Subject: Automatic carrier for freight wheelsets

Hello,

We are a small firm building workshop equipment to order for wagon repair depots. Several of them want a guided battery vehicle that fetches one wheelset and takes it to the lathe, press or store, so that the crane stays free. We expect about 20 a year, each for a single customer. It is a premium product: reliability comes before price.

The load is the RD2 wheelset: 174 mm axle, 1,353 mm between wheel backs, 27 mm flanges, treads from 840 mm new to 760 mm worn. It weighs about 1.1 t, but rate the vehicle for 2,000 kg. It must pass under the axle, between the wheels, with 15 mm to spare above and 200 mm each side. Most sets stand with their flanges on the floor. Some stand on flush rails, and we want those too. Don't score the axle. Lift in under 20 s and carry the flanges at least 30 mm clear.

It should do 0.9 m/s empty and 0.6 m/s loaded, move sideways, and turn on the spot with its load inside a 3 m circle. Floors are indoor concrete, dry but dusty, with 8 mm steps and 70 mm rail grooves. Routes are marked with magnetic tape, 30 to 50 mm wide, with radio tags at the stations. One charge must last a shift of thirty trips, 60 m out and 60 m back. Our chargers are 48 V. Keep it under 800 kg.

People work beside it, so it must satisfy ISO 3691-4. If power fails it must hold the load, let us lower it by hand, and be towable.

Our shop cuts, folds, welds, machines and paints metal and does some printing and wiring. Foundries, moulders, gear cutters, platers, heat treaters and the usual component dealers are within reach.

Regards

The designer's answer:

**The height under a worn wheelset**

A 760 mm wheel with a 27 mm flange has a radius of 407 mm over the flange. With the flange on the floor, the axle's underside is 407 - 87 = 320 mm high, so nothing may stand above 305 mm. A new wheel measures 447 mm to the flange, so its axle centre must rise to at least 477 mm.

On flush rails the worn axle is only 293 mm high. The steered drive won't go under that with 15 mm to spare: tyre, slewing ring, sprung plate and cables stack to 278 mm, and the suspension needs 10 mm more. I set the deck at 300 mm, which leaves worn wheels on flush rails as an open miss.

The loaded vehicle weighs 2,700 kg, or 26.5 kN. A body 852 mm wide over its bumpers leaves 250 mm to each wheel back.

**Carrying a bare axle**

A lined vee block is simpler, but the axle slides as it centres, and grit in the lining scores it. Each of the two saddles therefore has two rollers, 152 mm apart. Each roller is a pair of 6307 bearings whose outer rings touch the axle. At 2,000 kg a roller bears 4.9 / 0.80 = 6.1 kN.

The axle must climb 127 - 102 = 25 mm to leave the pocket. A dead stop from 0.7 m/s could raise it by 0.7² / 19.6 = 0.025 m, which leaves no margin. I therefore set the loaded speed limit at 0.65 m/s, which gives 0.65² / 19.6 = 0.022 m at most and still lets the vehicle run at 0.6 m/s without tripping it.

**A 150 mm stroke in a low body**

Between the skirt's lower edge and the top plate of the lowered beam there are 216 mm. A screw jack needs a 150 mm tube and about 90 mm of gear housing, which is too long. A hydraulic cylinder of 150 mm stroke has a barrel of 204 mm.

Two 50 mm pistons give 3,927 mm² x 6 MPa = 23.6 kN against about 20 kN. A flow divider keeps them level, and 1.2 l/min each gives 10 mm/s. A pilot check valve on each cylinder holds the load.

The S355 cross beam sees 10 kN x 82.5 mm = 0.83 kN m between the cylinders, about 57 MPa at its shallow middle. It floats 1.25 mm on the rods, so side load goes to four bronze shoes in milled steel guides. One saddle's guides locate the cradle sideways. The other's leave 3 mm each way for welding error.

**Sideways, and over grooves**

Two fixed driven wheels amidships would turn on the spot, but they can't go sideways, and the lift stands there. Mecanum wheels go sideways, but their small rollers drop into grooves. I choose a steered drive at each end, 780 mm from the middle, and four twin castors.

A 70 mm groove lets a 125 mm castor sink 10.7 mm. Pulling a loaded pair out takes 7.6 kN x 35 / 51.8 = 5.1 kN, plus about 0.6 kN of rolling drag. The two drives give 2 x 300 N m / 0.1 m = 6 kN at peak. Running needs about 2.1 kN: 0.8 kN to roll and 1.35 kN to accelerate at 0.5 m/s². Each 4.8 N m motor with its 30:1 gearbox gives 4.8 x 30 x 0.9 = 129.6 N m, or 2.6 kN for the pair.

**Grip that follows the load**

At a friction of 0.6, each tyre needs 2.85 / 0.6 = 4.75 kN on the floor to pull out of that groove. Springs that strong would press with 9.5 kN together and lift the empty 6.9 kN vehicle off its castors. So four springs per drive press with 2 kN, and two small pull cylinders share the lift's pressure and add 3.1 kN at full load. With the drive's own weight a tyre bears about 2.5 kN empty and 5.6 kN loaded. That leaves 3.8 kN on each castor.

Long sleeves guide the sprung plate through ±10 mm. A pair of castors in a groove uses nearly all of it.

**Steering, with cables through the middle**

Turning a loaded tyre on the spot takes about 0.6 x 5,600 N x 0.07 m / 4 = 59 N m. A 50:1 gear motor and a 5:1 ring gear give 150 N m. The motor is stronger than its gearbox, so its amplifier's current limit must be set before first use.

Each wheel steers ±110°, with pins as stops at ±115°. Slip rings would add height and wear. Six cables lie instead in a rolling loop round a drum on the steering axis; they bend but don't twist. The pull cylinders' hoses run under the side beams, power cables on one beam and signals on the other.

**Frame and skin**

Two 100 x 40 x 5 box beams in S355 run 2,130 mm along the frame. At the lift well the castors and drives bend them with 7.6 x 0.985 + 5.1 x 0.78 = 11.5 kN m, less some for the vehicle's own weight. That is at most about 205 MPa if they carry it alone. With the tyres lifted for towing, the castors bend them with 13.25 x 0.985 = 13.1 kN m, or about 233 MPa. Welded walls and side plates stiffen them.

The skin is 3 mm DC01. Rails and contact edges stay on the frame, standing on shims, while the hood and two noses drop in behind them. Eight screws under the hatches hold the skin.

**Making twenty a year**

Moulds and castings wouldn't pay back, so most pieces are laser cut, folded and welded. Shapes stay flat or bend about parallel lines, and accurate seats are machined after welding. Pins, bushes and hubs are turned, guides and shoes milled. Only the steering gears are hobbed and hardened. Two plastic pieces are printed.

Motors, gearboxes, slewing rings, castors, hydraulics, battery, controls and sensors are bought, except for one small driver board for the valves.

**Stopping near people**

An ultrasonic safety sensor at each end looks 1.5 m ahead, and contact edges surround the body. The spring brakes give 2 x 4 x 30 / 0.1 = 2.4 kN, which stops 2,700 kg from 0.65 m/s in 0.24 m plus the reaction distance. Sideways and in a spin no sensor looks, so speed is 0.08 m/s and an operator holds a button. The cradle, too, comes down only while that button is held.

**Building and servicing**

The frame is welded, machined and painted. Castors, drives and guides go in next, then cylinders and cradle, controls and battery, rails and skin.

With the vehicle on stands and the cables freed, a wheel carrier drops out once eight ring screws are undone. Jack screws lift the tyres so that a dead vehicle rolls on its castors, and a hand pump lowers the load.

A fixed towing eye would have to stand out past the contact edge. Instead, a 15 mm plate with two M12 threads closes each end of the box beams. To tow the vehicle, one nose is unplugged and lifted off after two screws, and a yoke is bolted to the two plates behind it. The yoke's legs are 110 mm long, to clear the amplifiers, and its eye takes a rigid bar because the lifted tyres can't brake. With the tyres lifted the castors carry all 26.5 kN, or 13.25 kN a pair. Pulling a loaded pair out of a groove then takes 13.25 x 35 / 51.8 = 9.0 kN, plus about 0.4 kN of rolling drag. Over the 720 mm between the beams those 9.4 kN bend the yoke's 60 x 60 x 5 tube with 9.4 x 0.72 / 4 = 1.69 kN m, which is about 100 MPa.

**Against the brief**

- Rated load of 2,000 kg: to be tested. The lift has about 3.5 kN in hand.
- Room under a worn axle, flanges on the floor: met on a level floor, 18 mm above the latches, which stand at 302 mm. Missed where the vehicle stands an 8 mm step higher than the wheelset, which leaves 10 mm. Such places must be levelled: can the depots do that?
- Flush rails: missed for worn wheels. A 784 mm wheel leaves 3 mm, so only wheels of 815 mm or more, which leave the same 18 mm, may be fetched there. Smaller ones need chocked 27 mm ramps on the rails, which raise a worn axle to 293 + 27 = 320 mm: will the depots fit them?
- Side room: met, 250 mm.
- Axle not scored: to be tested.
- Lift time: met, 14 s for 138 mm.
- Flange clearance: met, 50 mm with new wheels.
- Speed: met, 1.05 m/s empty and 0.6 m/s loaded on straights. Curves are taken at 0.2 m/s.
- Sideways travel: met, but only at 0.08 m/s with an operator holding the button.
- Automatic trips: missed at the stations, where docking with a load and lowering it need that operator too. Will the depots have one there? If not, the side sensors must also cover these moves.
- Turning circle: met, 2.57 m.
- Steps and grooves: to be tested. The groove leaves only 0.3 kN of pull in hand.
- Tape and tags: a tape sensor at each end and a tag reader; to be tested.
- Shift on one charge: about 0.7 kWh of driving and 1.2 kWh of controls from 4.8 kWh at 48 V; to be tested.
- Chargers: the voltage agrees, but the battery is lithium iron phosphate. Do the present chargers have a setting for it? Otherwise one must come with the vehicle.
- Mass: estimated at 700 kg; to be weighed.
- Power failure: holding the load and lowering it by hand are to be tested. Towing, from either end but only once that end's nose is off and the yoke is bolted on, isn't shown yet: the yoke has to be drawn, its bolts and welds worked out, and a loaded pull tested.
- ISO 3691-4: missed as yet, and the rest is to be assessed. The axle's overhanging ends have no contact edge. Safety sensors on both sides must watch the path of the overhanging wheels and axle; their fields, and muting while docking, have to be worked out.
- Dust: to be tested. The lids have no gaskets, so this is an indoor vehicle that can't be hosed down.
- Price: not costed.

The model that follows doesn't have the side sensors, the ramps or the towing yoke yet. Sensors and yoke hold up its release, and so do the depots' answers to the questions above. The yoke is to be packed loose with each vehicle.

design.py (build123d, millimetres) builds the pieces and their assembly, and ends with product, the parts list, where each made piece names the folder of its shop programs. Its other words: bodies: what moves as one, the first standing still; joins: how the copies of a body hold; joints: a tree, each at 0 in the pose drawn; stops: copies that meet at the end of a range; couples: gears, screws, belts and cables; followers: pushed along until they touch; rolls: how it runs on the floor; springs: their two ends; cables: drawn only; order: each copy with the way it comes from, and how far; show: about six seconds of the product at work; along: threaded on before the wire is fixed; carries: the load of its use; yearly: how many are made in a year; spec: the ratings, loads, sizes and flows of such a product; drives: what moves each axis; tools: tool points with their payload. Part 1 of 5:

FILE: design.py
"""Railway wheelset transfer AGV: two steered drive wheels, four castors and a hydraulic cradle.

X runs along the body with the screen at -X, Y along the carried axle. Each end is drawn at +X and turned round for the front.
"""

import math
from functools import cache

from build123d import *


# Skin
HALF_L, HALF_W, DECK, BOTTOM = 1210, 390, 300, 30
SKIN, SKIN_BEND = 3, 3
SKIN_PLAY, SKIRT_SHIM = 1, 20  # the skirts drop in between frame and rails, which stand on shims
LUG_SIZE, LUG_Y, LUG_DROP = (30, 27, 8), 230, 17  # hold hood and noses down
CORNER_R = 90
CORNER_X, CORNER_Y = HALF_L - CORNER_R, HALF_W - CORNER_R
SEAM, SEAM_GAP = 1060, 2
CREASE, SLOPE = 1095, 22
WELD_GAP = 0.1
RECESS_X, RECESS_Y, RECESS_FLOOR, RECESS_ROOF = 1095, 288, 66, 232
LID_X, HATCH_X, LID_Y, LID_GAP, LID_R = (195, 555), (680, 960), 333, 1, 4
LEDGE_IN, LEDGE_OUT = 12, 18
RIB_Y, RIB_T, RIB_H, TONGUE_L, TONGUE_PLAY = 110, 4, 18, 13, 1.5  # under the bay lids
LEDGE_RIB, PRY_NOTCH = (340, 4, 20), (20, 2)
HATCH_SLOT, EDGE_SLOT_Y, SLOT_NIB = (698, 925, -145, -105), -368, (14, 6)  # over the aerials, at the rear
WINDOW_T, WINDOW_GAP, WINDOW_SEAT = 2, 0.5, 8
TRAY_DEEP, TRAY_WALL, TRAY_FLOOR, WHIP_X, WHIP_D, WHIP_L = 10, 4, 1.6, (818, 852), 9, 68
CRADLE_GAP = 4
EYE_D, EYE_PLAY, EYE_PROUD, EYE_Z, EYE_PITCH, EYES = 15, 0.5, 0.5, 70, 130, 5
SCREEN_Z, SCREEN_BEZEL, SCREEN_GLASS = 160, (214, 156), (160, 95)
SCREEN_CUT = (192, 138)  # standard 7 inch panel cut-out
STOP_RUN, STOP_Y, STOP_HOLE = 90, 258, 22.3  # IEC 60947-5-1 22 mm panel hole
LAMP_AT, LAMP_D, LAMP_TIERS = (1162, 336), 70, (38, 42, 42, 38)
LAMP_PCD, LAMP_TURN, LAMP_ACCESS = 40, -45, 10  # its two screws are reached through the nose floor
LATCH_AT, LATCH_PLATE, LATCH_H, LATCH_CUT = (245, 30), (30, 140), 2, (22, 116)

# Contact edge
RAIL_H, RAIL_W, RAIL_WEB, RAIL_FLANGE, RAIL_LIP = 26, 10, 3, 2, 0.8
RAIL_Y, RAIL_R, RAIL_Z = HALF_W + SKIN_PLAY, CORNER_R + SKIN_PLAY, BOTTOM + RAIL_H / 2
RAIL_JOINT, RAIL_GAP, EDGE_W = 1040, 4, 35
EDGE_WALL = 2  # round a hollow 21 deep
SIDE_SCREWS_X, NOSE_SCREW_X, END_SCREWS_Y = (-1000, -620, -220, 220, 620, 1000), 1092, (-240, 0, 240)
LEAD_D, SIDE_LEAD_X, END_LEAD_Y = 8.5, -345, -160

# Frame
FRAME_Y, FRAME_X, FRAME_TOP = HALF_W - SKIN - SKIN_PLAY, 1065, DECK - SKIN
PLATE, PAD = 6, 15
INSIDE_Y = FRAME_Y - PLATE
BEAM_W, BEAM_H, BEAM_WALL, BEAM_R, BEAM_Z = 40, 100, 5, 8, 175
BEAM_Y, BEAM_TOP = INSIDE_Y - BEAM_W, BEAM_Z + BEAM_H
WELL_X, WELL_T, WELL_WINDOW = 147, 10, (-110, 110, 60, 150)
BULKHEAD_X, BULKHEAD_T = 542, 8
MEMBER_T, MEMBER_WINDOW, CASTOR_ARCH = 10, (-160, 160, 255, 287), (185, 355, 140)
NOTCH_Y, NOTCH_R, NOTCH_TRIM = 248, 4, 50  # the beams' cables enter a nose here, inboard of the light recesses, so that it lifts past them
BAY_X = (WELL_X + WELL_T, BULKHEAD_X)
BAY_MID, FLOOR_Z, SEAT_Z = sum(BAY_X) / 2, BOTTOM + PLATE, BOTTOM + PAD
RIM_TOP, DRAIN_D, DRAINS = 60, 16, [(-90, -180), (90, 180)]
TOW_BOLTS = [(0, -30), (0, 30)]  # in each end of a beam, for the towing yoke

# Castors
CASTOR_X, CASTOR_Y, CASTOR_H = 985, 270, BEAM_Z - PAD
CASTOR_D, CASTOR_TRAIL, CASTOR_PLATE = 125, 32, (135, 110, 8)
CASTOR_BOLTS = [(x * 52.5, y * 40) for x in (-1, 1) for y in (-1, 1)]
CASTOR_PAD = 2 * (FRAME_X - MEMBER_T - CASTOR_X)

# Cradle and lift. Lowered, the rollers are 297 high, and 300 where the switch trips; the latches are 302.
# A wheelset is fetched with its flanges at floor level: the axle's underside is then 332 high, and 320 on wheels worn to 760.
# On flush rails it is 27 lower, and only wheels of 815 or more leave that room.
STROKE, RAISED = 150, 138
SADDLE_Y, ROLLER_X, ROLLER_Z = 287.5, 76, 395
ROLLER_D, ROLLER_BORE, ROLLER_W, SHIM = 80, 35, 21, 1  # two 6307 bearings side by side
CHEEK_T, CHEEK_R, CHEEK_DROP, CHEEK_SLANT = 10, 32, 62, 50
CHEEK_GAP = 2 * (ROLLER_W + SHIM)
SADDLE_W = CHEEK_GAP + 2 * CHEEK_T
PIN_D, PIN_SEAT, PIN_PROUD, PIN_CENTRE = 35.01, 34.96, 3, 8
SHOE_X, SHOE_W, SHOE_DEEP, SHOE_WEB = 131, 73, 25, 8
SHOE_PLAY, SIDE_PLAY = 0.2, 0.6  # at its face, as set by the guide's shim, and at its sides
SHOE_L = 240
SHOE_Z = ROLLER_Z + CHEEK_R - SHOE_L
GROOVE_W, GROOVE_DEEP = 3, 0.8
GROOVE = [(27 * (-1) ** k, SHOE_L - 12 - 38 * k) for k in range(6)]
SHOE_SCREWS, SHOE_SINK = [(-20, 15), (20, 38), (-20, 76)], 16.5  # the heads lie 1.5 under the sliding face
POST_T, POST_TONGUE, POST_NOTCH = 24, 23, (22, 10)  # 25 plate, faced flush with the cheeks' ends after welding
BLOCK_W, BLOCK_H, BLOCK_Z = 50, 90, 300
CROSS_W, CROSS_TOP, CROSS_TOP_T, CROSS_SIDE_T, CROSS_BOTTOM = 100, 396, 12, 8, 285
CROSS_Y = SADDLE_Y - SADDLE_W / 2
RELIEF_TOP, RELIEF_Y = 334, (150, 195)
GUIDE_X, GUIDE_PAD_W, GUIDE_PAD_Z = 145, 80, 50  # four pads of 15 plate, let into the well walls, are faced and reamed in the welded frame
GUIDE_Z, GUIDE_L, GUIDE_W, GUIDE_DEEP, GUIDE_LEAD = 60, 230, 94, 32, 1
GUIDE_BACK, GUIDE_GAP = GUIDE_X - SHIM - SHOE_X - SHOE_PLAY, SHOE_W + 2 * SIDE_PLAY
FLOAT_GAP = SHOE_W + 6  # one saddle's guides locate the cradle sideways; the other's leave 3 each way for its welding
GUIDE_SCREWS, GUIDE_DOWELS = [(y, z) for y in (-22, 22) for z in (30, 200)], [(0, 70), (0, 160)]
DOWEL_D, DOWEL_L = 8, 24
RAM_Y, RAM_BORE, RAM_OD, RAM_ROD, RAM_PISTON, RAM_GLAND, RAM_BASE = 205, 50, 63, 32, 20, 24, 10
BALL_SET, THRUST_WASHER = (13, 14.2, 24, 8), (16, 30, 1.5)  # DIN 6319 C and D: bores, outside and height; the beam floats on them
ROD_BOLT, ROD_HOLE, ROD_SINK = (12, 20, 16, 18, 8), 14.5, (22, 2)  # ISO 7379: shoulder, its length, thread length, head and its height
RAM_BOLTS = [(x * 38, y * 30) for x in (-1, 1) for y in (-1, 1)]
PORT_D, PORT_H, PORTS_X, FERRULE = 19, 16, (-14, 14), 35  # G1/4 adapters, and the stiff end of a hose
DIVIDER_BOLTS = [(-32, 0), (32, 0)]
SWITCH_D, SWITCH_L, SWITCH_GAP, SWITCH_NUT = 12, 35, 2, 6  # M12 x 1 inductive switch
AXLE_SWITCH_GAP = 3
SHORT_SWITCH_L, SHORT_SWITCH_NUT = 22, 4  # on the spring plates: at full bump its tail is 20 under the ledge, and its lead turns in 14
LIFT_SWITCH_X, BRACKET_W, BRACKET_BOLTS, OVERRUN = 79, 32, [(-48, 0), (-28, 0)], 3
LIFT_SWITCH_Z = [SHOE_Z + POST_NOTCH[1] - RAISED + lift for lift in (OVERRUN, RAISED)]  # down, and at travelling height

# Wheelset
AXLE_D, WHEEL_BACKS, AXLE_SHIFT = 174, 1353, -15
AXLE_Z = ROLLER_Z + math.sqrt(((AXLE_D + ROLLER_D) / 2) ** 2 - ROLLER_X**2)
FLANGE_R, TREAD_R, RIM_R, RIM_W, SEAT_R = 419, 392, 355, 135, 97
COVER_D, COVER_Y, BEARING_D = 252, (800, 1140), 230

# Steered drive
DRIVE_X, STEER, STEER_SWITCH, STEER_STOP, BOUNCE = 780, 110, 114, 115, 10  # a switch sees the stop pin 3 degrees early
WHEEL_D, WHEEL_W, TYRE_BORE, TYRE_GRIP = 200, 70, 170, 0.09
WHEEL_Z, WHEEL_RATIO = WHEEL_D / 2, 30
HUB_WEB, HUB_BORE, HUB_PILOT, HUB_COLLAR, HUB_PCD = 10, 142, 80, (176, 3), 110
LEG_Y, LEG_R, LEG_SQUARE, LEG_TOP, LEG_NOTCH, LEG_PILOT = 40, 72, 116, 100, (45, 38), 95
GEARBOX_PCD, GEARBOX_BOLTS, M8_SINK = 120, 6, (14, 8.5)
MOTOR_W, MOTOR_L, MOTOR_FLANGE, MOTOR_PCD, MOTOR_SHAFT = 110, 120, 10, 130, 19  # 110 servo flange
BRAKE_D, BRAKE_L, BRAKE_PCD, BRAKE_BORE, BRAKE_FLANGE, BRAKE_DISC, BRAKE_PLATE = 87, 42.3, 72, 14, 6, 6, 5
CARRIER_Z, CARRIER_T, CARRIER_R, CARRIER_BORE, CARRIER_NOSE_R = 208.5, 11.5, 115, 116, 24  # 12 plate, ground flat after welding
GUARD_T, GUARD_SPINE, GUARD_ARM, GUARD_SCREWS = 1.5, 26, (27, 43, 86), [(-35, 78), (35, 78)]
RAMP_Y, RAMP_SLOPE, RAMP_W, RAMP_L = 31, 45, 48, 37  # the guard's tongue, on which the cables go down past the tyre's shoulder
RAMP_TIE, RAMP_SLOT, RAMP_NOTCH = 28, (11, 13), 21  # a tie goes through both slots, or through one and round the tongue's edge
SLEW_ID, SLEW_OD, SLEW_TRACK, SLEW_H, SLEW_STEP = 120, 200, 160, 24, 4
SLEW_IN_PCD, SLEW_OUT_PCD, SLEW_BOLTS, M6_SINK = 138, 182, 8, (11, 7)
SLEW_GRIP, PILOT_PLAY, DRUM_PLAY = 0.04, 0.04, 0.1  # the drum centres the inner ring on the carrier, and the outer ring centres the ring gear
SLEW_Z = CARRIER_Z + CARRIER_T
MODULE, RING_TEETH, PINION_TEETH, FACE, BACKLASH = 2.5, 100, 20, 20, 0.15
RING_PCD, RING_BOLTS = 222, 6
PINION_Y, PINION_Z = -MODULE * (RING_TEETH + PINION_TEETH) / 2, SLEW_Z + 2
PINION_BORE, PINION_SINK, PINION_HUB = 14, (20, 6), (30, 9)
KEY_W, KEY_L, KEY_IN_HUB = 5, 20, 2.3  # DIN 6885 for a 14 mm shaft
STEER_W, STEER_PILOT, STEER_PCD, STEER_GEAR_L, STEER_MOTOR_L, M5_SINK = 60, 40, 52, 74, 102, (9.5, 5.5)
STOP_R, STOP_PIN_D, STOP_PIN_H, STOP_SEAT, STOP_SEAT_L, STOP_GRIP = 195, 20, 20, 12, 11, 0.035
SPRUNG_Z = SLEW_Z + SLEW_H
SPRUNG_OUTLINE = [(100, -312), (100, -210), (190, -95), (212, 55), (205, 125), (100, 225), (100, 312)]
PILLAR_X, PILLAR_Y, PILLAR_D, PILLAR_PLAY, PILLAR_HEAD, PILLAR_THREAD = 66, 285, 25, 0.1, (34, 6), 46
PILLARS = [(x * PILLAR_X, y * PILLAR_Y) for y in (-1, 1) for x in (-1, 1)]
JACKS, JACK_GAP = [(0, -298), (0, 298)], BOUNCE + 2  # screwed down on the pads, they lift the tyre, and a dead vehicle rolls on its castors
DRIVE_PAD_Z, DRIVE_PAD_L, DRIVE_PAD_IN = 205, 210, 50
GUSSET_T, GUSSET_H, GUSSET_TOE = 10, 100, 12
BUSH_OD, BUSH_CORE, BUSH_FLANGE, PRESS = 38, 26, (56, 6), 0.05
LINER_OD, LINER_L, WIPER_OD, WIPER_L = 28, 20, 32, 4  # liners 126 apart take 2.5 times the tyre's pull: 0.3 kN of friction at the rated 1.29 kN
SPRING_OD, SPRING_WIRE, SPRING_COILS, SPRING_FITTED, SPRING_FREE = 54, 6, 10, 129, 170  # 12 N/mm: four press a wheel down with 1.95 kN
SPRING_Z, SEAT_T, SEAT_SINK = DRIVE_PAD_Z - BUSH_FLANGE[1] - SPRING_FITTED, 10, 2
BUSH_UP, BUSH_DOWN = SPRUNG_Z - BOUNCE - DRIVE_PAD_Z, SPRING_Z + BOUNCE - DRIVE_PAD_Z
PILLAR_END = SPRUNG_Z - SPRING_Z + SEAT_SINK

# Grip cylinders. One hangs under each drive pad and pulls the spring plate down with the lift's own pressure.
GRIP_Y, GRIP_BORE, GRIP_OD, GRIP_ROD, GRIP_STROKE, GRIP_L = 258, 25, 35, 14, 24, 115
GRIP_FLANGE, GRIP_PILOT, GRIP_BOLTS, GRIP_HOLE = (60, 36, 12), (20, 3), [(-23.5, 0), (23.5, 0)], 16
GRIP_GLAND, GRIP_PISTON, GRIP_STUD, GRIP_PORT = 20, 15, 16, 25
HOSE_Y, HOSE_Z, HOSE_HOLE, GROMMET = 358, 105, 24, (10.5, 30, 2.5)  # their hoses run under the beams; a grommet's bore, flange and its thickness

# Cable loop. Six cables lie three abreast on the spring plate: along the fence, back through a fold and round the drum.
# Steering 110 degrees winds 85 of the drum's 100 degrees of cable off, or as much on; the fold rolls 32 degrees at most, and nothing twists.
DRUM_ID, DRUM_OD, DRUM_RECESS, DRUM_NOTCH, NOTCH_ANGLE = 108, 114, (124, 6), (76, 22), -70
LOOP_PITCH, LOOP_LANES, LOOP_BEND, LOOP_Z = 8.5, 3, 26, SPRUNG_Z + PAD + 2
LOOP_TOP = LOOP_Z + 2 * LOOP_PITCH
FENCE_R, FENCE_T, FENCE_ANGLES, FENCE_TAIL = 213, 5, (120, 45), 16
FOLD_ANGLE, FOLD_STAGGER, TIE_ANGLE, TIE_W, TIE_T, TIE_HOLE = 89, 4, -15, 4.8, 1.3, 6

# A hat is a bracket with two feet: length of its top, width, height, foot and thickness.
# Equipment
PACK_X, PACK_HAT, PACK_BOLTS = -256, (134, 100, 36, 30, 4), [(-41, 0), (41, 0)]
CONTROL_X, CONTROL_HAT = -447, (570, 170, 20, 26, 2)
POWER_AT, POWER_HAT = (350, 281), (312, 104, 185, 26, 3)
SENSOR_HAT, SENSOR_SCREWS, SENSOR_SIZE = (185, 36, 18, 22, 2), [(-70, 0), (70, 0)], (165, 30, 25)
SENSOR_WINDOW, SENSOR_LEAD, TAPE_X, READER_X, READER_NOTCH = (171, 76), 14, 1143, 185, 50
BATTERY_AT, BATTERY_SIZE, BATTERY_FOOT = (374, -52), (284, 520, 205), (22, 6)
BATTERY_BOLTS = [(x * (BATTERY_SIZE[0] + BATTERY_FOOT[0]) / 2, y * 200) for x in (-1, 1) for y in (-1, 1)]
EYE_BAR, EYE_BAR_DROP, EYE_STUDS, EYE_PLUG_Y = (20, 548, 22), 8, [(-195, 4), (195, 4)], 147  # on the nose wall, about its middle head
WELD_STUD = (30, 6.5, 1)  # ISO 13918 PT M5: length, flange and its thickness
DIN_L, DIN_AT, DIN_SCREWS = 440, -55, (-200, 0, 200)  # EN 60715 35 x 7.5 top-hat rail
DIN_UNITS = {"terminals": (-235, 70, 60, 48), "plc": (-130, 130, 90, 75), "safety": (-26, 67.5, 100, 112),
             "radio": (37, 45, 90, 60), "network": (84, 35, 90, 95), "converter": (132, 45, 125, 112)}  # place, width, length, height
BOARD_AT, BOARD_SIZE, BOARD_R, BOARD_T, STANDOFF_H = 228, (80, 100), 3, 1.6, 10
BOARD_PLUGS = {"supply": (-18, 38), "inputs": (12, 38), "raise": (-18, -38), "lower": (0, -38), "pump": (18, -38)}
BOARD_HOLES = [(x * 35, y * 45) for x in (-1, 1) for y in (-1, 1)]
STUD_Y, STUD_H, LINK_PITCH, LINK_W, LINK_T = 30, 14, 68, 18, 3  # M8 studs, joined by copper links
POWER_UNITS = {"fuse": (-2 * LINK_PITCH, 30, 40), "control": (-109, 20, 34), "isolator": (-LINK_PITCH, 56, 40), "contactor": (0, 56, 44),
               "block": (1.5 * LINK_PITCH, 100, 28)}  # place, width, height
POWER_SCREW_Y, POWER_BODY, TERMINAL_Z, FLANGE_T, UNIT_FLANGE = 44, 34, 22, 4, (14, 23)
SHROUD_X, SHROUD_Z, SHROUD_WALL, SHROUD_PLAY, SHROUD_BOSS, SHROUD_SCREW_L = (-156, 84), (10, 39), 2, 1, 10, 20  # the terminal cover
NOSE_UNITS = {"traction": (121, 130, 110, 110, 58, 6), "steering": (-5, 130, 100, 110, 40, 6), "io": (-126, 140, 100, 120, 31, 5)}  # y, z, width, height, depth, sockets
AERIAL_X, AERIAL_Y, AERIAL_SIZE = 290, -356, (90, 14, 12)
CLIP_X, CLIP_SIZE, TRIM_T, TRIM_LEG = (660, 900), (16, 26, 16), 1.5, 6
CLINCH = {3: (4.2, 6.3, 1.5), 4: (5.4, 7.9, 2), 5: (6.4, 8.7, 2)}  # self-clinching nuts: shank, body and height

M3, M4, M5, M6, M8, M10, M12 = 3, 4, 5, 6, 8, 10, 12  # tapped holes
CLEAR = {3: 3.4, 4: 4.5, 5: 5.5, 6: 6.6, 8: 9, 10: 11, 12: 13.5}
LEAD_IN = 0.5
CUT = Mode.SUBTRACT


def sin(angle):
    return math.sin(math.radians(angle))


def cos(angle):
    return math.cos(math.radians(angle))


def tan(angle):
    return math.tan(math.radians(angle))


def polar(r, angle, about=(0, 0)):
    return about[0] + r * cos(angle), about[1] + r * sin(angle)


def bolt_circle(pcd, count, start=0, at=(0, 0)):
    return [polar(pcd / 2, start + k * 360 / count, at) for k in range(count)]


def shifted(points, x, y):
    return [(u + x, v + y) for u, v in points]


def both_sides(half):
    """A closed outline from its right half."""
    return [*half, *((-u, v) for u, v in reversed(half))]


def outline(points, mode=Mode.ADD):
    """A polygon in the current sketch, whichever way round its corners are listed."""
    area = sum(a[0] * b[1] - b[0] * a[1] for a, b in zip(points, [*points[1:], points[0]]))
    Polygon(*(points if area > 0 else points[::-1]), align=None, mode=mode)


def panel(u0, u1, v0, v1, r=0, mode=Mode.ADD):
    """A rectangle in the current sketch, given by its sides."""
    with Locations(((u0 + u1) / 2, (v0 + v1) / 2)):
        if r:
            RectangleRounded(abs(u1 - u0), abs(v1 - v0), r, mode=mode)
        else:
            Rectangle(abs(u1 - u0), abs(v1 - v0), mode=mode)


def holes(points, d):
    """Round holes in the current sketch."""
    with Locations(*points):
        Circle(d / 2, mode=CUT)


def block(x0, x1, y0, y1, z0, z1, mode=Mode.ADD):
    """A box in the current part, given by its faces."""
    with Locations(((x0 + x1) / 2, (y0 + y1) / 2, (z0 + z1) / 2)):
        Box(abs(x1 - x0), abs(y1 - y0), abs(z1 - z0), mode=mode)


def rod(d, start, end, at=((0, 0),), mode=Mode.ADD, along="Z"):
    """Cylinders in the current part from start to end along an axis; at gives the two other coordinates, in the order x, y, z."""
    mid = (start + end) / 2
    with Locations(*[{"X": (mid, u, v), "Y": (u, mid, v), "Z": (u, v, mid)}[along] for u, v in at]):
        Cylinder(d / 2, abs(end - start), rotation={"X": (0, 90, 0), "Y": (90, 0, 0), "Z": (0, 0, 0)}[along], mode=mode)


def turned(profile):
    """Revolves a half section of (radius, z) points about Z into the current part."""
    with BuildSketch(Plane.XZ) as half:
        outline(profile)
    revolve(half.sketch, axis=Axis.Z)


def folded(points, t, r, plane):
    """The section of a bent sheet: its underside follows the points, the metal lies to their left, and r is the inside radius."""
    ways = [(Vector(b) - Vector(a)).normalized() for a, b in zip(points, points[1:])]
    lefts = [Vector(-w.Y, w.X) for w in ways]
    mitres = [lefts[0], *((a + b) / (1 + a.dot(b)) for a, b in zip(lefts, lefts[1:])), lefts[-1]]
    far = [Vector(p) + m * t for p, m in zip(points, mitres)]
    with BuildSketch() as section:
        outline([*points, *((p.X, p.Y) for p in reversed(far))])
        for k in range(1, len(points) - 1):
            turns_left = ways[k - 1].cross(ways[k]).Z > 0
            for corner, radius in ((Vector(points[k]), r + t * turns_left), (far[k], r + t * (not turns_left))):
                fillet(section.vertices().sort_by_distance(corner)[0], radius)
    return plane * section.sketch


# ---------------------------------------------------------------- skin

HOOD_X = SEAM - SEAM_GAP / 2
HOOD_LINE = [(-HALF_W + SKIN, BOTTOM), (-HALF_W + SKIN, FRAME_TOP), (HALF_W - SKIN, FRAME_TOP), (HALF_W - SKIN, BOTTOM)]
LID_MID, HATCH_MID, SLOT_MID = sum(LID_X) / 2, sum(HATCH_X) / 2, sum(HATCH_SLOT[:2]) / 2


def skirt_notches(places):
    """Open at the foot and hidden by the rail, they let a skin lift off past the rail's shims and the edge's lead."""
    half = SKIRT_SHIM / 2 + SKIN_PLAY
    for u in places:
        panel(u - half, u + half, 0, RAIL_Z + half, SKIN)


def nib(u, v, mode, room=0):
    """The tab in the middle of an aerial slot's outer edge."""
    with Locations((u, v)):
        RectangleRounded(SLOT_NIB[0] + 2 * room, 2 * (SLOT_NIB[1] + room), LID_R, mode=mode)


@cache
def make_hood():
    """Deck and both sides in one sheet, with openings for the cradle and four lids."""
    with BuildPart() as hood:
        extrude(folded(HOOD_LINE, SKIN, SKIN_BEND, Plane.YZ), amount=HOOD_X, both=True)
        with BuildSketch(Plane.XY.offset(DECK)):
            for x0, x1 in (LID_X, HATCH_X):
                panel(x0, x1, -LID_Y, LID_Y, LID_R)
                panel(-x0, -x1, -LID_Y, LID_Y, LID_R)
            panel(*LID_X, EDGE_SLOT_Y, 0, LID_R)
            nib(LID_MID, EDGE_SLOT_Y, CUT)
            Rectangle(CROSS_W + 2 * CRADLE_GAP, 2 * SADDLE_Y)
            with GridLocations(0, 2 * SADDLE_Y, 1, 2):
                RectangleRounded(2 * (SHOE_X + CRADLE_GAP), SHOE_W + 2 * CRADLE_GAP, 2)
        extrude(amount=-SKIN, mode=CUT)
        with BuildSketch(Plane.XZ):
            skirt_notches([*SIDE_SCREWS_X, SIDE_LEAD_X])
        extrude(amount=HALF_W, both=True, mode=CUT)
    return hood.part


def ledge(xs, window=False):
    """The frame under an opening in which its lid lies, and at the rear the aerial window too."""
    half = (xs[1] - xs[0]) / 2
    with BuildPart() as frame:
        with BuildSketch():
            panel(-half - LEDGE_OUT, half + LEDGE_OUT, EDGE_SLOT_Y - WINDOW_SEAT if window else -LID_Y - LEDGE_OUT, LID_Y + LEDGE_OUT, LID_R)
            RectangleRounded(2 * (half - LEDGE_IN), 2 * (LID_Y - LEDGE_IN), LEDGE_IN, mode=CUT)
            if window:
                panel(LEDGE_IN - half, half - LEDGE_IN, EDGE_SLOT_Y + WINDOW_SEAT, -LID_Y - WINDOW_SEAT, LID_R, CUT)
        extrude(amount=SKIN)
    return frame.part


@cache
def make_front_ledge():
    return ledge(LID_X)


@cache
def make_rear_ledge():
    return ledge(LID_X, window=True)


@cache
def make_hatch_ledge():
    return ledge(HATCH_X)


@cache
def make_ledge_rib():
    """Carries the rear ledge between lid and window; origin in the middle of its top."""
    with BuildPart() as rib:
        Box(*LEDGE_RIB, align=(Align.CENTER, Align.CENTER, Align.MAX))
    return rib.part


@cache
def make_aerial_window():
    """Closes the slot beside the rear lid, and keeps that lid from sliding."""
    half = (LID_X[1] - LID_X[0]) / 2 - WINDOW_GAP
    with BuildPart() as window:
        with BuildSketch():
            panel(-half, half, EDGE_SLOT_Y + WINDOW_GAP, LID_GAP - LID_Y - WINDOW_GAP, LID_R)
            nib(0, EDGE_SLOT_Y, CUT, WINDOW_GAP)
        extrude(amount=WINDOW_T)
    return window.part


def lid_outline(xs, pry=False):
    """A lid in the current sketch; a hatch has a notch for a screwdriver's blade."""
    edge = LID_Y - LID_GAP
    RectangleRounded(xs[1] - xs[0] - 2 * LID_GAP, 2 * edge, LID_R - LID_GAP)
    if pry:
        panel(-PRY_NOTCH[0] / 2, PRY_NOTCH[0] / 2, edge - PRY_NOTCH[1], LID_Y, mode=CUT)


@cache
def make_bay_lid():
    with BuildPart() as sheet:
        with BuildSketch():
            lid_outline(LID_X)
            with Locations((LATCH_AT[0] - LID_MID, LATCH_AT[1])):
                RectangleRounded(*LATCH_CUT, LID_R, mode=CUT)
        extrude(amount=SKIN)
    return sheet.part


@cache
def make_lid_rib():
    """Stiffens a bay lid; its tongue hooks under the ledge opposite the latch. Origin in the middle of the lid's underside."""
    ledge_edge, under = (LID_X[1] - LID_X[0]) / 2 - LEDGE_IN, -SKIN - TONGUE_PLAY
    end, tip = ledge_edge - SKIN, ledge_edge + TONGUE_L
    with BuildPart() as rib:
        with BuildSketch():
            outline([(-end, 0), (end, 0), (end, under), (tip, under), (tip, under - RIB_H / 3), (end, -RIB_H), (RIB_H - end, -RIB_H), (-end, under)])
        extrude(amount=RIB_T)
    return rib.part


@cache
def make_front_hatch():
    with BuildPart() as sheet:
        with BuildSketch():
            lid_outline(HATCH_X, pry=True)
        extrude(amount=SKIN)
    return sheet.part


@cache
def make_rear_hatch():
    x0, x1, y0, y1 = HATCH_SLOT
    with BuildPart() as sheet:
        with BuildSketch():
            lid_outline(HATCH_X, pry=True)
            panel(x0 - HATCH_MID, x1 - HATCH_MID, y0, y1, LID_R, CUT)
            nib(SLOT_MID - HATCH_MID, y0, Mode.ADD)
        extrude(amount=SKIN)
    return sheet.part


TRAY_SIZE = (HATCH_SLOT[1] - HATCH_SLOT[0], HATCH_SLOT[3] - HATCH_SLOT[2])
TRAY_GAP_Y, TRAY_GAP_W = 11, 10  # lets the aerials' leads and any water out


@cache
def make_aerial_tray():
    """Closes the rear hatch's slot from below; origin in the middle of its floor's top."""
    with BuildPart() as tray:
        with BuildSketch(Plane.XY.offset(-TRAY_FLOOR)):
            RectangleRounded(TRAY_SIZE[0] + 2 * TRAY_WALL, TRAY_SIZE[1] + 2 * TRAY_WALL, LID_R + TRAY_WALL)
        extrude(amount=TRAY_FLOOR + TRAY_DEEP)
        with BuildSketch():
            RectangleRounded(*TRAY_SIZE, LID_R)
        extrude(amount=TRAY_DEEP, mode=CUT)
        block(-TRAY_SIZE[0], 0, TRAY_GAP_Y - TRAY_GAP_W / 2, TRAY_GAP_Y + TRAY_GAP_W / 2, 0, TRAY_DEEP, CUT)
    return tray.part


def skin_lug(hole):
    """Screwed to the frame, then tacked under the skin in that place; origin on its screw."""
    wide, high, t = LUG_SIZE
    with BuildPart() as lug:
        with BuildSketch() as side:
            panel(-wide / 2, wide / 2, LUG_DROP - high, LUG_DROP)
            fillet(side.vertices().group_by(Axis.Y)[0], t)
            holes([(0, 0)], hole)
        extrude(amount=t)
    return lug.part


@cache
def make_hood_lug():
    return skin_lug(CLEAR[M6])


@cache
def make_nose_lug():
    return skin_lug(M6)


# The nose's pieces have their origin on the floor, between the centres of the two corners.
NOSE_TAIL = SEAM + SEAM_GAP / 2 - CORNER_X
NOSE_CREASE = CREASE - CORNER_X
UNDER_CREASE = NOSE_CREASE - SKIN * tan(SLOPE / 2)
NOSE_RUN = (HALF_L - CREASE) / cos(SLOPE)
SLOPE_PLANE = Plane((NOSE_CREASE, 0, DECK), x_dir=(cos(SLOPE), 0, -sin(SLOPE)), z_dir=(sin(SLOPE), 0, cos(SLOPE)))
NOSE_TOP_LINE = [(NOSE_TAIL, FRAME_TOP), (UNDER_CREASE, FRAME_TOP),
                 (CORNER_R - SKIN * sin(SLOPE), DECK - NOSE_RUN * sin(SLOPE) - SKIN * cos(SLOPE))]
EYES_Y = [EYE_PITCH * (k - (EYES - 1) / 2) for k in range(EYES)]


def u_line(tail, inset):
    """The line round a nose, so far inside the skin; the metal lies outside it."""
    return [(tail, HALF_W - inset), (CORNER_R - inset, HALF_W - inset), (CORNER_R - inset, inset - HALF_W), (tail, inset - HALF_W)]


def wall_station(s):
    """Plan point, outward angle and height of the nose wall's top edge, s along the wall from the middle of the end."""
    arc = CORNER_R * math.pi / 2
    turn = 90 * min(max(abs(s) - CORNER_Y, 0) / arc, 1)
    x = CORNER_R * cos(turn) - max(abs(s) - CORNER_Y - arc, 0)
    y = math.copysign(min(abs(s), CORNER_Y) + CORNER_R * sin(turn), s)
    under = x - SKIN * sin(SLOPE) * cos(turn) ** 2
    return x, y, math.copysign(turn, s), FRAME_TOP - (under - UNDER_CREASE) * tan(SLOPE) - WELD_GAP


def nose_wall(screen):
    """One strip, rolled round both corners, with windows for the lights; its top edge follows the sloping nose."""
    reach, steps = CORNER_Y + CORNER_R * math.pi / 2 - NOSE_CREASE + 15, 70
    with BuildPart() as wall:
        extrude(folded(u_line(NOSE_TAIL, SKIN), SKIN, CORNER_R - SKIN, Plane.XY.offset(BOTTOM)), amount=FRAME_TOP - BOTTOM)
        for k in range(steps + 1):
            x, y, turn, z = wall_station(reach * (2 * k / steps - 1))
            with BuildSketch(Plane((x, y, z), x_dir=(cos(turn), sin(turn), 0), z_dir=(sin(turn), -cos(turn), 0))):
                panel(-3 * SKIN, 2 * SKIN, 0, 60)
        loft(mode=CUT)
        for side in (-1, 1):
            block(RECESS_X - CORNER_X, CORNER_R, side * RECESS_Y, side * HALF_W, RECESS_FLOOR, RECESS_ROOF, CUT)
        with BuildSketch(Plane.YZ.offset(CORNER_R)):
            with Locations(*[(y, EYE_Z) for y in EYES_Y]):
                Circle((EYE_D + EYE_PLAY) / 2)
            skirt_notches([*END_SCREWS_Y, END_LEAD_Y])
            if screen:
                with Locations((0, SCREEN_Z)):
                    Rectangle(*SCREEN_CUT)
        extrude(amount=-SKIN, mode=CUT)
        with BuildSketch(Plane.XZ):
            skirt_notches([NOSE_SCREW_X - CORNER_X])
        extrude(amount=HALF_W, both=True, mode=CUT)
    return wall.part


@cache
def make_front_wall():
    return nose_wall(screen=True)


@cache
def make_rear_wall():
    return nose_wall(screen=False)


def nose_top(side):
    """Both stop buttons stand on the vehicle's -Y side, so the two tops are one blank, creased opposite ways."""
    centre = -NOSE_CREASE / cos(SLOPE)
    with BuildPart() as top:
        extrude(folded(NOSE_TOP_LINE, SKIN, SKIN_BEND, Plane.XZ), amount=HALF_W, both=True)
        with BuildSketch(SLOPE_PLANE):
            for s in (-1, 1):
                panel(centre, NOSE_RUN + SKIN, s * CORNER_Y, s * (HALF_W + SKIN))
            with Locations((centre, CORNER_Y), (centre, -CORNER_Y)):
                Ellipse(CORNER_R / cos(SLOPE), CORNER_R, mode=CUT)
            with Locations((STOP_RUN, side * STOP_Y)):
                Circle(STOP_HOLE / 2)
        extrude(amount=2 * SKIN, both=True, mode=CUT)
    return top.part


STOP_SIDES = (1, -1)


@cache
def make_front_top():
    return nose_top(STOP_SIDES[0])


@cache
def make_rear_top():
    return nose_top(STOP_SIDES[1])


@cache
def make_skirt_shim():
    """Stands a rail off the frame, so that the skin comes off without it; origin on the screw."""
    with BuildPart() as shim:
        with BuildSketch():
            RectangleRounded(SKIRT_SHIM, SKIRT_SHIM, SKIN)
            holes([(0, 0)], CLEAR[M5])
        extrude(amount=RAIL_Y - FRAME_Y)
    return shim.part


# The recess's pieces have their origin at the centre of the corner.
RECESS_U, RECESS_V = RECESS_X - CORNER_X, RECESS_Y - CORNER_Y
RECESS_BEND = 12  # the castor swings past it
RECESS_LINE = [(CORNER_R - SKIN, RECESS_V), (RECESS_U, RECESS_V), (RECESS_U, CORNER_R - SKIN)]
LAMP_UV = (LAMP_AT[0] - CORNER_X, LAMP_AT[1] - CORNER_Y)
LAMP_LEAD, LAMP_SCREWS, LAMP_HOLES = 14, bolt_circle(LAMP_PCD, 2), bolt_circle(LAMP_PCD, 2, LAMP_TURN, LAMP_UV)


@cache
def make_recess_wall():
    with BuildPart() as wall:
        extrude(folded(RECESS_LINE, SKIN, RECESS_BEND, Plane.XY), amount=RECESS_ROOF - RECESS_FLOOR)
    return wall.part


def recess_plate(lamp):
    r, u, v = CORNER_R - SKIN, RECESS_U - SKIN, RECESS_V - SKIN
    with BuildPart() as plate:
        with BuildSketch() as plan:
            panel(u, r, v, r)
            fillet(plan.vertices().sort_by_distance((r, r))[0], r)
            fillet(plan.vertices().sort_by_distance((u, v))[0], RECESS_BEND + SKIN)
            if lamp:
                holes(LAMP_HOLES, CLEAR[M4])
                holes([LAMP_UV], LAMP_LEAD)
        extrude(amount=SKIN)
    return plate.part


@cache
def make_recess_floor():
    return recess_plate(lamp=True)


@cache
def make_recess_roof():
    return recess_plate(lamp=False)


# Contact edges: a lipped aluminium channel that carries a hollow rubber switching strip. Sections run outward from the rail's back.
RAIL_SLOT = RAIL_H / 2 - RAIL_FLANGE
RAIL_HALF = [(0, RAIL_H / 2), (RAIL_W, RAIL_H / 2), (RAIL_W, RAIL_SLOT - RAIL_LIP), (RAIL_W - RAIL_FLANGE, RAIL_SLOT - RAIL_LIP),
             (RAIL_W - RAIL_FLANGE, RAIL_SLOT), (RAIL_WEB, RAIL_SLOT)]
RAIL_SECTION = [*RAIL_HALF, *((u, -v) for u, v in reversed(RAIL_HALF))]
SIDE_RAIL_X = RAIL_JOINT - RAIL_GAP / 2
END_RAIL_TAIL = RAIL_JOINT + RAIL_GAP / 2 - CORNER_X


def rail_section(plane):
    with BuildSketch(plane) as section:
        outline(RAIL_SECTION)
    return section.sketch


def edge_section(plane):
    half, centre = RAIL_H / 2, EDGE_W - RAIL_H / 2
    with BuildSketch() as hollow:
        with Locations((centre, 0)):
            Circle(half - EDGE_WALL)
        panel(0, centre, EDGE_WALL - half, half - EDGE_WALL)
        panel(0, RAIL_W + EDGE_WALL, -half, half, mode=CUT)
    with BuildSketch(plane) as section:
        panel(RAIL_WEB, centre, -half, half)
        with Locations((centre, 0)):
            Circle(half)
        outline(RAIL_SECTION, CUT)
        panel(RAIL_WEB, RAIL_WEB + 4, -6, 6, mode=CUT)  # room for the screw heads
        add(hollow.sketch, mode=CUT)
    return section.sketch


def round_the_end(section):
    """Sweeps a section of the contact edge round a nose."""
    corners = u_line(END_RAIL_TAIL, -SKIN_PLAY)
    with BuildLine() as path:
        FilletPolyline(*corners, radius=RAIL_R)
    sweep(section(Plane((*corners[0], 0), x_dir=(0, 1, 0), z_dir=(1, 0, 0))), path=path.line)


@cache
def make_side_rail():
    with BuildPart() as rail:
        extrude(rail_section(Plane.YZ), amount=SIDE_RAIL_X, both=True)
        rod(CLEAR[M5], 0, RAIL_WEB, [(x, 0) for x in SIDE_SCREWS_X], CUT, "Y")
        rod(LEAD_D, 0, RAIL_WEB, [(SIDE_LEAD_X, 0)], CUT, "Y")
    return rail.part


@cache
def make_end_rail():
    with BuildPart() as rail:
        round_the_end(rail_section)
        rod(CLEAR[M5], -RAIL_Y - RAIL_WEB, RAIL_Y + RAIL_WEB, [(NOSE_SCREW_X - CORNER_X, 0)], CUT, "Y")
        rod(CLEAR[M5], RAIL_R, RAIL_R + RAIL_WEB, [(y, 0) for y in END_SCREWS_Y], CUT, "X")
        rod(LEAD_D, RAIL_R, RAIL_R + RAIL_WEB, [(END_LEAD_Y, 0)], CUT, "X")
    return rail.part


@cache
def make_side_edge():
    with BuildPart() as edge:
        extrude(edge_section(Plane.YZ), amount=SIDE_RAIL_X, both=True)
    return edge.part


@cache
def make_end_edge():
    with BuildPart() as edge:
        round_the_end(edge_section)
    return edge.part


@cache
def make_lead_bush():
    """Lines the hole for a contact edge's lead; origin under its flange."""
    bore, seat, low = 2.6, LEAD_D / 2 - 0.1, INSIDE_Y - RAIL_Y - RAIL_WEB - 1
    with BuildPart() as bush:
        turned([(bore, low), (seat, low), (seat, 0), (5.5, 0), (5.5, 3.5), (bore, 3.5)])
    return bush.part


# ---------------------------------------------------------------- bought fittings on the skin; origin on the panel's face

SCREEN_DEEP, SCREEN_FRONT = 34, 6
SCREEN_CLAMPS = [(x * (SCREEN_CUT[0] / 2 - 0.5), y * 40) for x in (1, -1) for y in (-1, 1)]
CLAMP_Z, CLAMP_HOOK, CLAMP_SCREW = (-27, -17), 4, [(6.5, 0)]


def clamp_hook(room=0):
    """Section of a clamp's hook; with room to slide, of the pocket for it in the case."""
    low, high = CLAMP_Z
    return [(0, low + CLAMP_HOOK), (-2, low + CLAMP_HOOK), (-2, low), (-4, low), (-4, high + room), (0, high + room)]


@cache
def make_screen_case():
    with BuildPart() as case:
        with BuildSketch():
            RectangleRounded(*SCREEN_BEZEL, 3)
        extrude(amount=SCREEN_FRONT)
        chamfer(case.edges().group_by(Axis.Z)[-1], 1.5)
        with BuildSketch(Plane.XY.offset(SCREEN_FRONT)):
            Rectangle(*SCREEN_GLASS)
        extrude(amount=-3, mode=CUT)
        with BuildSketch():
            RectangleRounded(SCREEN_CUT[0] - 1, SCREEN_CUT[1] - 1, 2)
        extrude(amount=-SCREEN_DEEP)
        block(-75, -45, 20, 34, -SCREEN_DEEP - 5, -SCREEN_DEEP)  # supply and network socket
        for x, y in SCREEN_CLAMPS:
            with BuildSketch(Plane.XZ.offset(-y)):
                outline([(x + u * math.copysign(1, x), v) for u, v in clamp_hook(CLAMP_HOOK + 1)])
            extrude(amount=7.1, both=True, mode=CUT)
    return case.part


@cache
def make_screen_glass():
    with BuildPart() as glass:
        with BuildSketch(Plane.XY.offset(SCREEN_FRONT - 3)):
            Rectangle(*SCREEN_GLASS)
        extrude(amount=1.5)
    return glass.part


@cache
def make_screen_clamp():
    with BuildPart() as clamp:
        with BuildSketch(Plane.XZ):
            outline(clamp_hook())
            panel(0, 11, *CLAMP_Z)
        extrude(amount=7, both=True)
        rod(M4, *CLAMP_Z, CLAMP_SCREW, CUT)
    return clamp.part


def lamp_tier(k):
    low = sum(LAMP_TIERS[:k])
    with BuildPart() as tier:
        rod(LAMP_D, low, low + LAMP_TIERS[k])
        fillet(tier.edges().filter_by(GeomType.CIRCLE).sort_by(Axis.Z)[-1], 4 if k == len(LAMP_TIERS) - 1 else 1)
        if k:
            rod(LAMP_D - 8, low, low + LAMP_TIERS[k] - 4, mode=CUT)
        else:
            rod(M4, 0, 12, LAMP_SCREWS, CUT)
            rod(LAMP_LEAD - 4, 0, 4, mode=CUT)
    return tier.part


@cache
def make_lamp_base():
    return lamp_tier(0)


@cache
def make_lamp_green():
    return lamp_tier(1)


@cache
def make_lamp_red():
    return lamp_tier(2)


@cache
def make_lamp_cap():
    return lamp_tier(3)


STOP_D, STOP_COLLAR, STOP_COLLAR_H, STOP_HEAD, STOP_HEAD_H, STOP_RISE, STOP_TRAVEL = 22, 29.5, 11, 35, 14, 31, 5
STOP_PANEL, STOP_NECK, STOP_NUT, STOP_NUT_H, STOP_DEEP, STOP_BLOCK_W, STOP_BLOCK_L, STOP_SCREW = 2, 13, 29, 6, 47, 10, 38, 5.5


@cache
def make_stop_body():
    with BuildPart() as body:
        rod(STOP_COLLAR, 0, STOP_COLLAR_H)
        fillet(body.edges().group_by(Axis.Z)[-1], 1.2)
        rod(STOP_D, -STOP_NECK, 0)
        rod(0.82 * STOP_D + 0.3, STOP_COLLAR_H - STOP_TRAVEL - 1, STOP_COLLAR_H, mode=CUT)  # the head's stem slides here
    return body.part


@cache
def make_stop_head():
    with BuildPart() as head:
        rod(STOP_HEAD, STOP_RISE - STOP_HEAD_H, STOP_RISE)
        fillet(head.edges().group_by(Axis.Z)[-1], STOP_HEAD_H / 2)
        fillet(head.edges().group_by(Axis.Z)[0], 1.5)
        rod(0.82 * STOP_D, STOP_COLLAR_H - 0.8, STOP_RISE - 2.8)
        with BuildSketch(Plane.XY.offset(STOP_RISE)):  # arrows that show the way to turn
            for a in (0, 120, 240):
                SlotArc(CenterArc((0, 0), 0.19 * STOP_HEAD, a, 60), 0.035 * STOP_HEAD)
                with Locations(Location((0.19 * STOP_HEAD * cos(a), 0.19 * STOP_HEAD * sin(a), 0), (0, 0, a + 30))):
                    RegularPolygon(0.07 * STOP_HEAD, 3)
        extrude(amount=-0.7, mode=CUT)
    return head.part


@cache
def make_stop_nut():
    with BuildPart() as nut:
        with BuildSketch(Plane.XY.offset(-STOP_PANEL)):
            Circle(STOP_NUT / 2)
            holes(bolt_circle(STOP_NUT, 12), STOP_NUT / 10)
            holes([(0, 0)], STOP_D)
        extrude(amount=-STOP_NUT_H)
    return nut.part


@cache
def make_stop_contacts():
    with BuildPart() as contacts:
        with BuildSketch(Plane.XY.offset(-STOP_NECK)):
            RectangleRounded(STOP_COLLAR, STOP_COLLAR, 2)
        extrude(amount=-6)
        with BuildSketch(Plane.XY.offset(-STOP_NECK - 6)):
            with GridLocations(STOP_BLOCK_W, 0, 2, 1):
                Rectangle(STOP_BLOCK_W - 0.3, STOP_BLOCK_L)
        extrude(amount=STOP_NECK + 6 - STOP_DEEP)
        with GridLocations(STOP_BLOCK_W, STOP_BLOCK_L, 2, 2):
            block(-2.25, 2.25, -6, 6, 5.75 - STOP_DEEP, 10.25 - STOP_DEEP, CUT)  # the wire goes in at the block's end
        with GridLocations(STOP_BLOCK_W, STOP_BLOCK_L - 10, 2, 2):
            rod(STOP_SCREW + 1, -STOP_DEEP, 3 - STOP_DEEP, mode=CUT)
            rod(STOP_SCREW, 1 - STOP_DEEP, 3.4 - STOP_DEEP)  # terminal screw, sunk
            block(-STOP_SCREW / 2, STOP_SCREW / 2, -0.5, 0.5, -STOP_DEEP, 1.8 - STOP_DEEP, CUT)
    return contacts.part


LATCH_DEEP, LATCH_PIVOT = 20, -40


@cache
def make_latch_body():
    """Flat latch with a flush lever and a key barrel."""
    with BuildPart() as body:
        with BuildSketch():
            SlotOverall(LATCH_PLATE[1], LATCH_PLATE[0], rotation=90)
        extrude(amount=LATCH_H)
        chamfer(body.edges().group_by(Axis.Z)[-1], 1)
        with BuildSketch(Plane.XY.offset(LATCH_H)):
            SlotOverall(LATCH_PLATE[1] - 14, LATCH_PLATE[0] - 10, rotation=90)
            SlotOverall(LATCH_PLATE[1] - 16, LATCH_PLATE[0] - 12, rotation=90, mode=CUT)
            with Locations((0, 42)):
                Circle(7)
        extrude(amount=-1, mode=CUT)
        with BuildSketch():
            RectangleRounded(LATCH_CUT[0] - 0.6, LATCH_CUT[1] - 0.6, LID_R)
        extrude(amount=-LATCH_DEEP)
    return body.part


@cache
def make_latch_clamp():
    with BuildPart() as clamp:
        block(-17, 17, -10, 40, -LATCH_DEEP - 2, -SKIN)
        block(0.3 - LATCH_CUT[0] / 2, LATCH_CUT[0] / 2 - 0.3, -10, 40, -LATCH_DEEP, -SKIN, CUT)
    return clamp.part


@cache
def make_latch_cam():
    tip = LID_X[0] - LATCH_AT[0]
    line = [(tip - 4, -2 * SKIN - 3), (tip + 18, -2 * SKIN - 3), (-17, -LATCH_DEEP - 3), (10, -LATCH_DEEP - 3)]
    with BuildPart() as cam:
        extrude(folded(line, 3, 2, Plane.XZ.offset(-LATCH_PIVOT)), amount=9, both=True)
    return cam.part


# ---------------------------------------------------------------- cradle

POST_X = SHOE_X - SHOE_WEB
RAM_PLACES = [(0, -RAM_Y), (0, RAM_Y)]

@cache
def make_cheek():
    """Side of a saddle; origin midway between its two pins."""
    dip = CROSS_TOP - ROLLER_Z
    knee = (ROLLER_X - CHEEK_R * tan(CHEEK_SLANT / 2), CHEEK_R)
    foot = (knee[0] - (CHEEK_R - dip) / tan(CHEEK_SLANT), dip)
    with BuildPart() as cheek:
        with BuildSketch() as side:
            outline(both_sides([(POST_X, -CHEEK_DROP), (POST_X, CHEEK_R), knee, foot]))
            for (u, v), r in ((knee, CHEEK_R), (foot, CHEEK_T)):
                fillet([side.vertices().sort_by_distance((s * u, v))[0] for s in (-1, 1)], r)
            holes([(-ROLLER_X, 0), (ROLLER_X, 0)], PIN_SEAT)
        extrude(amount=CHEEK_T)
        chamfer([e for e in cheek.edges().filter_by(GeomType.CIRCLE).group_by(Axis.Z)[-1] if e.is_closed], LEAD_IN)
    return cheek.part


@cache
def make_post():
    """Steel leg behind a shoe; its tongue is welded all round between the cheeks, with the flush seams bevelled, and the lift switches see the edge of its notch."""
    shoulder = ROLLER_Z - CHEEK_DROP - SHOE_Z
    with BuildPart() as post:
        with BuildSketch():
            outline(both_sides([(SADDLE_W / 2, 0), (SADDLE_W / 2, shoulder), (CHEEK_GAP / 2, shoulder), (CHEEK_GAP / 2, shoulder + POST_TONGUE)]))
            panel(-POST_NOTCH[0] / 2, POST_NOTCH[0] / 2, -POST_NOTCH[1], POST_NOTCH[1], 4, CUT)
            holes(SHOE_SCREWS, M6)
        extrude(amount=POST_T)
    return post.part


@cache
def make_saddle_block():
    """Ties the two cheeks together between the rollers, and shows below them."""
    with BuildPart() as tie:
        block(-BLOCK_W / 2, BLOCK_W / 2, -CHEEK_GAP / 2, CHEEK_GAP / 2, 0, BLOCK_H)
    return tie.part


@cache
def make_cross_top():
    with BuildPart() as top:
        with BuildSketch():
            Rectangle(CROSS_W, 2 * CROSS_Y)
            holes(RAM_PLACES, ROD_HOLE)
            holes([(0, 0)], SWITCH_D)
        extrude(amount=CROSS_TOP_T)
        rod(ROD_SINK[0], CROSS_TOP_T - ROD_SINK[1], CROSS_TOP_T, RAM_PLACES, CUT)
    return top.part


@cache
def make_cross_side():
    """Web of the cross beam, relieved between the cylinders; origin at the middle of its foot."""
    high = CROSS_TOP - CROSS_TOP_T - CROSS_BOTTOM
    with BuildPart() as web:
        with BuildSketch():
            outline(both_sides([(RELIEF_Y[0], RELIEF_TOP - CROSS_BOTTOM), (RELIEF_Y[1], 0), (CROSS_Y, 0), (CROSS_Y, high)]))
        extrude(amount=CROSS_SIDE_T)
    return web.part


SHOE_GAP = SADDLE_W + SIDE_PLAY


@cache
def make_shoe():
    """Bronze slide with a zigzag grease groove; the sliding face lies on z = 0 and its length runs along Y."""
    with BuildPart() as shoe:
        block(-SHOE_W / 2, SHOE_W / 2, 0, SHOE_L, -SHOE_DEEP, 0)
        block(-SHOE_GAP / 2, SHOE_GAP / 2, 0, SHOE_L, -SHOE_DEEP, -SHOE_WEB, CUT)
        chamfer(shoe.faces().sort_by(Axis.Z)[-1].edges(), GUIDE_LEAD)
        with BuildSketch():
            for a, b in zip(GROOVE, GROOVE[1:]):
                SlotCenterPoint(((a[0] + b[0]) / 2, (a[1] + b[1]) / 2), b, GROOVE_W)
        extrude(amount=-GROOVE_DEEP, mode=CUT)
        with Locations(*SHOE_SCREWS):
            CounterSinkHole(CLEAR[M6] / 2, SHOE_SINK / 2, counter_sink_angle=90)
    return shoe.part


PIN_L = SADDLE_W + 2 * PIN_PROUD


@cache
def make_roller_pin():
    r, h, c = PIN_D / 2, PIN_L / 2, PIN_CENTRE / 2
    with BuildPart() as pin:
        turned([(0, c - h), (c, -h), (r - 1, -h), (r, 1 - h), (r, h - 1), (r - 1, h), (c, h), (0, h - c)])
    return pin.part


def ring(inside, outside, width):
    with BuildPart() as part:
        with BuildSketch():
            Circle(outside / 2)
            holes([(0, 0)], inside)
        extrude(amount=width)
    return part.part


ROLLER_SPLIT = 52


def ball_track(r, middle):
    """The line between the two rings of a bearing, with the ball track as a vee."""
    return [(r, middle - 5), (r + 4, middle), (r, middle + 5)]


@cache
def make_roller_inner():
    r = ROLLER_SPLIT / 2 - 0.05
    with BuildPart() as inner:
        turned([(ROLLER_BORE / 2, 0), (r, 0), *ball_track(r, ROLLER_W / 2), (r, ROLLER_W), (ROLLER_BORE / 2, ROLLER_W)])
    return inner.part


@cache
def make_roller_outer():
    r = ROLLER_SPLIT / 2 + 0.05
    with BuildPart() as outer:
        turned([(ROLLER_D / 2, 0), (r, 0), *ball_track(r, ROLLER_W / 2), (r, ROLLER_W), (ROLLER_D / 2, ROLLER_W)])
        fillet(outer.edges().filter_by(GeomType.CIRCLE).group_by(SortBy.RADIUS)[-1], 1.5)
    return outer.part


@cache
def make_roller_shim():
    """Its thickness is chosen to fill the welded saddle."""
    return ring(ROLLER_BORE + 0.1, 45, SHIM)


# ---------------------------------------------------------------- the load: an RD2 freight wheelset, axis along Z

HUB_IN, HUB_OUT = -68, 110


@cache
def make_rail_wheel():
    """Origin in the plane of the wheel's back."""
    with BuildPart() as wheel:
        with BuildSketch(Plane.XZ):
            with BuildLine():
                Polyline((132, HUB_OUT), (SEAT_R, HUB_OUT), (SEAT_R, HUB_IN), (125, HUB_IN))
                Spline((125, HUB_IN), (134, -42), (170, -22), (235, -6), (300, 24), (335, 40), (351, 24), (RIM_R, 0))
                Line((RIM_R, 0), (TREAD_R, 0))
                Spline((TREAD_R, 0), (411, 5), (FLANGE_R, 16), (412, 27), (397, 35), (TREAD_R, 50))
                Polyline((TREAD_R, 50), (TREAD_R - 4, RIM_W - 5), (TREAD_R - 9, RIM_W), (RIM_R, RIM_W))
                Spline((RIM_R, RIM_W), (346, 96), (312, 60), (240, 24), (180, 16), (146, 46), (132, HUB_OUT))
            make_face()
        revolve(axis=Axis.Z)
    return wheel.part


@cache
def make_axle():
    """With its two journal bearings."""
    seat = WHEEL_BACKS / 2
    half = [(AXLE_D / 2, seat - 130), (AXLE_D / 2 + 3, seat - 95), (SEAT_R, seat + HUB_IN - 6), (SEAT_R, seat + HUB_OUT), (82, seat + HUB_OUT + 10),
            (82, 850), (BEARING_D / 2, 865), (BEARING_D / 2, 1025), (90, 1040), (90, 1095), (0, 1095)]
    with BuildPart() as axle:
        turned([*half, *((r, -z) for r, z in reversed(half))])
    return axle.part


@cache
def make_bearing_cover():
    r, length = COVER_D / 2, COVER_Y[1] - COVER_Y[0]
    with BuildPart() as cover:
        turned([(BEARING_D / 2, 0), (r, 0), (r, length - 10), (r - 10, length), (75, length), (62, length - 22), (18, length - 22),
                (18, length - 34), (0, length - 34), (0, length - 44), (BEARING_D / 2, length - 44)])
    return cover.part


# ---------------------------------------------------------------- welded frame

def hat_bolts(hat, across=False):
    """Where a hat's feet are screwed down; across, if its length lies along Y."""
    length, width, _, foot, _ = hat
    points = [(s * (length / 2 + foot - 8), v) for s in (-1, 1) for v in ((0,) if width < 50 else (15 - width / 2, width / 2 - 15))]
    return [(-v, u) for u, v in points] if across else points
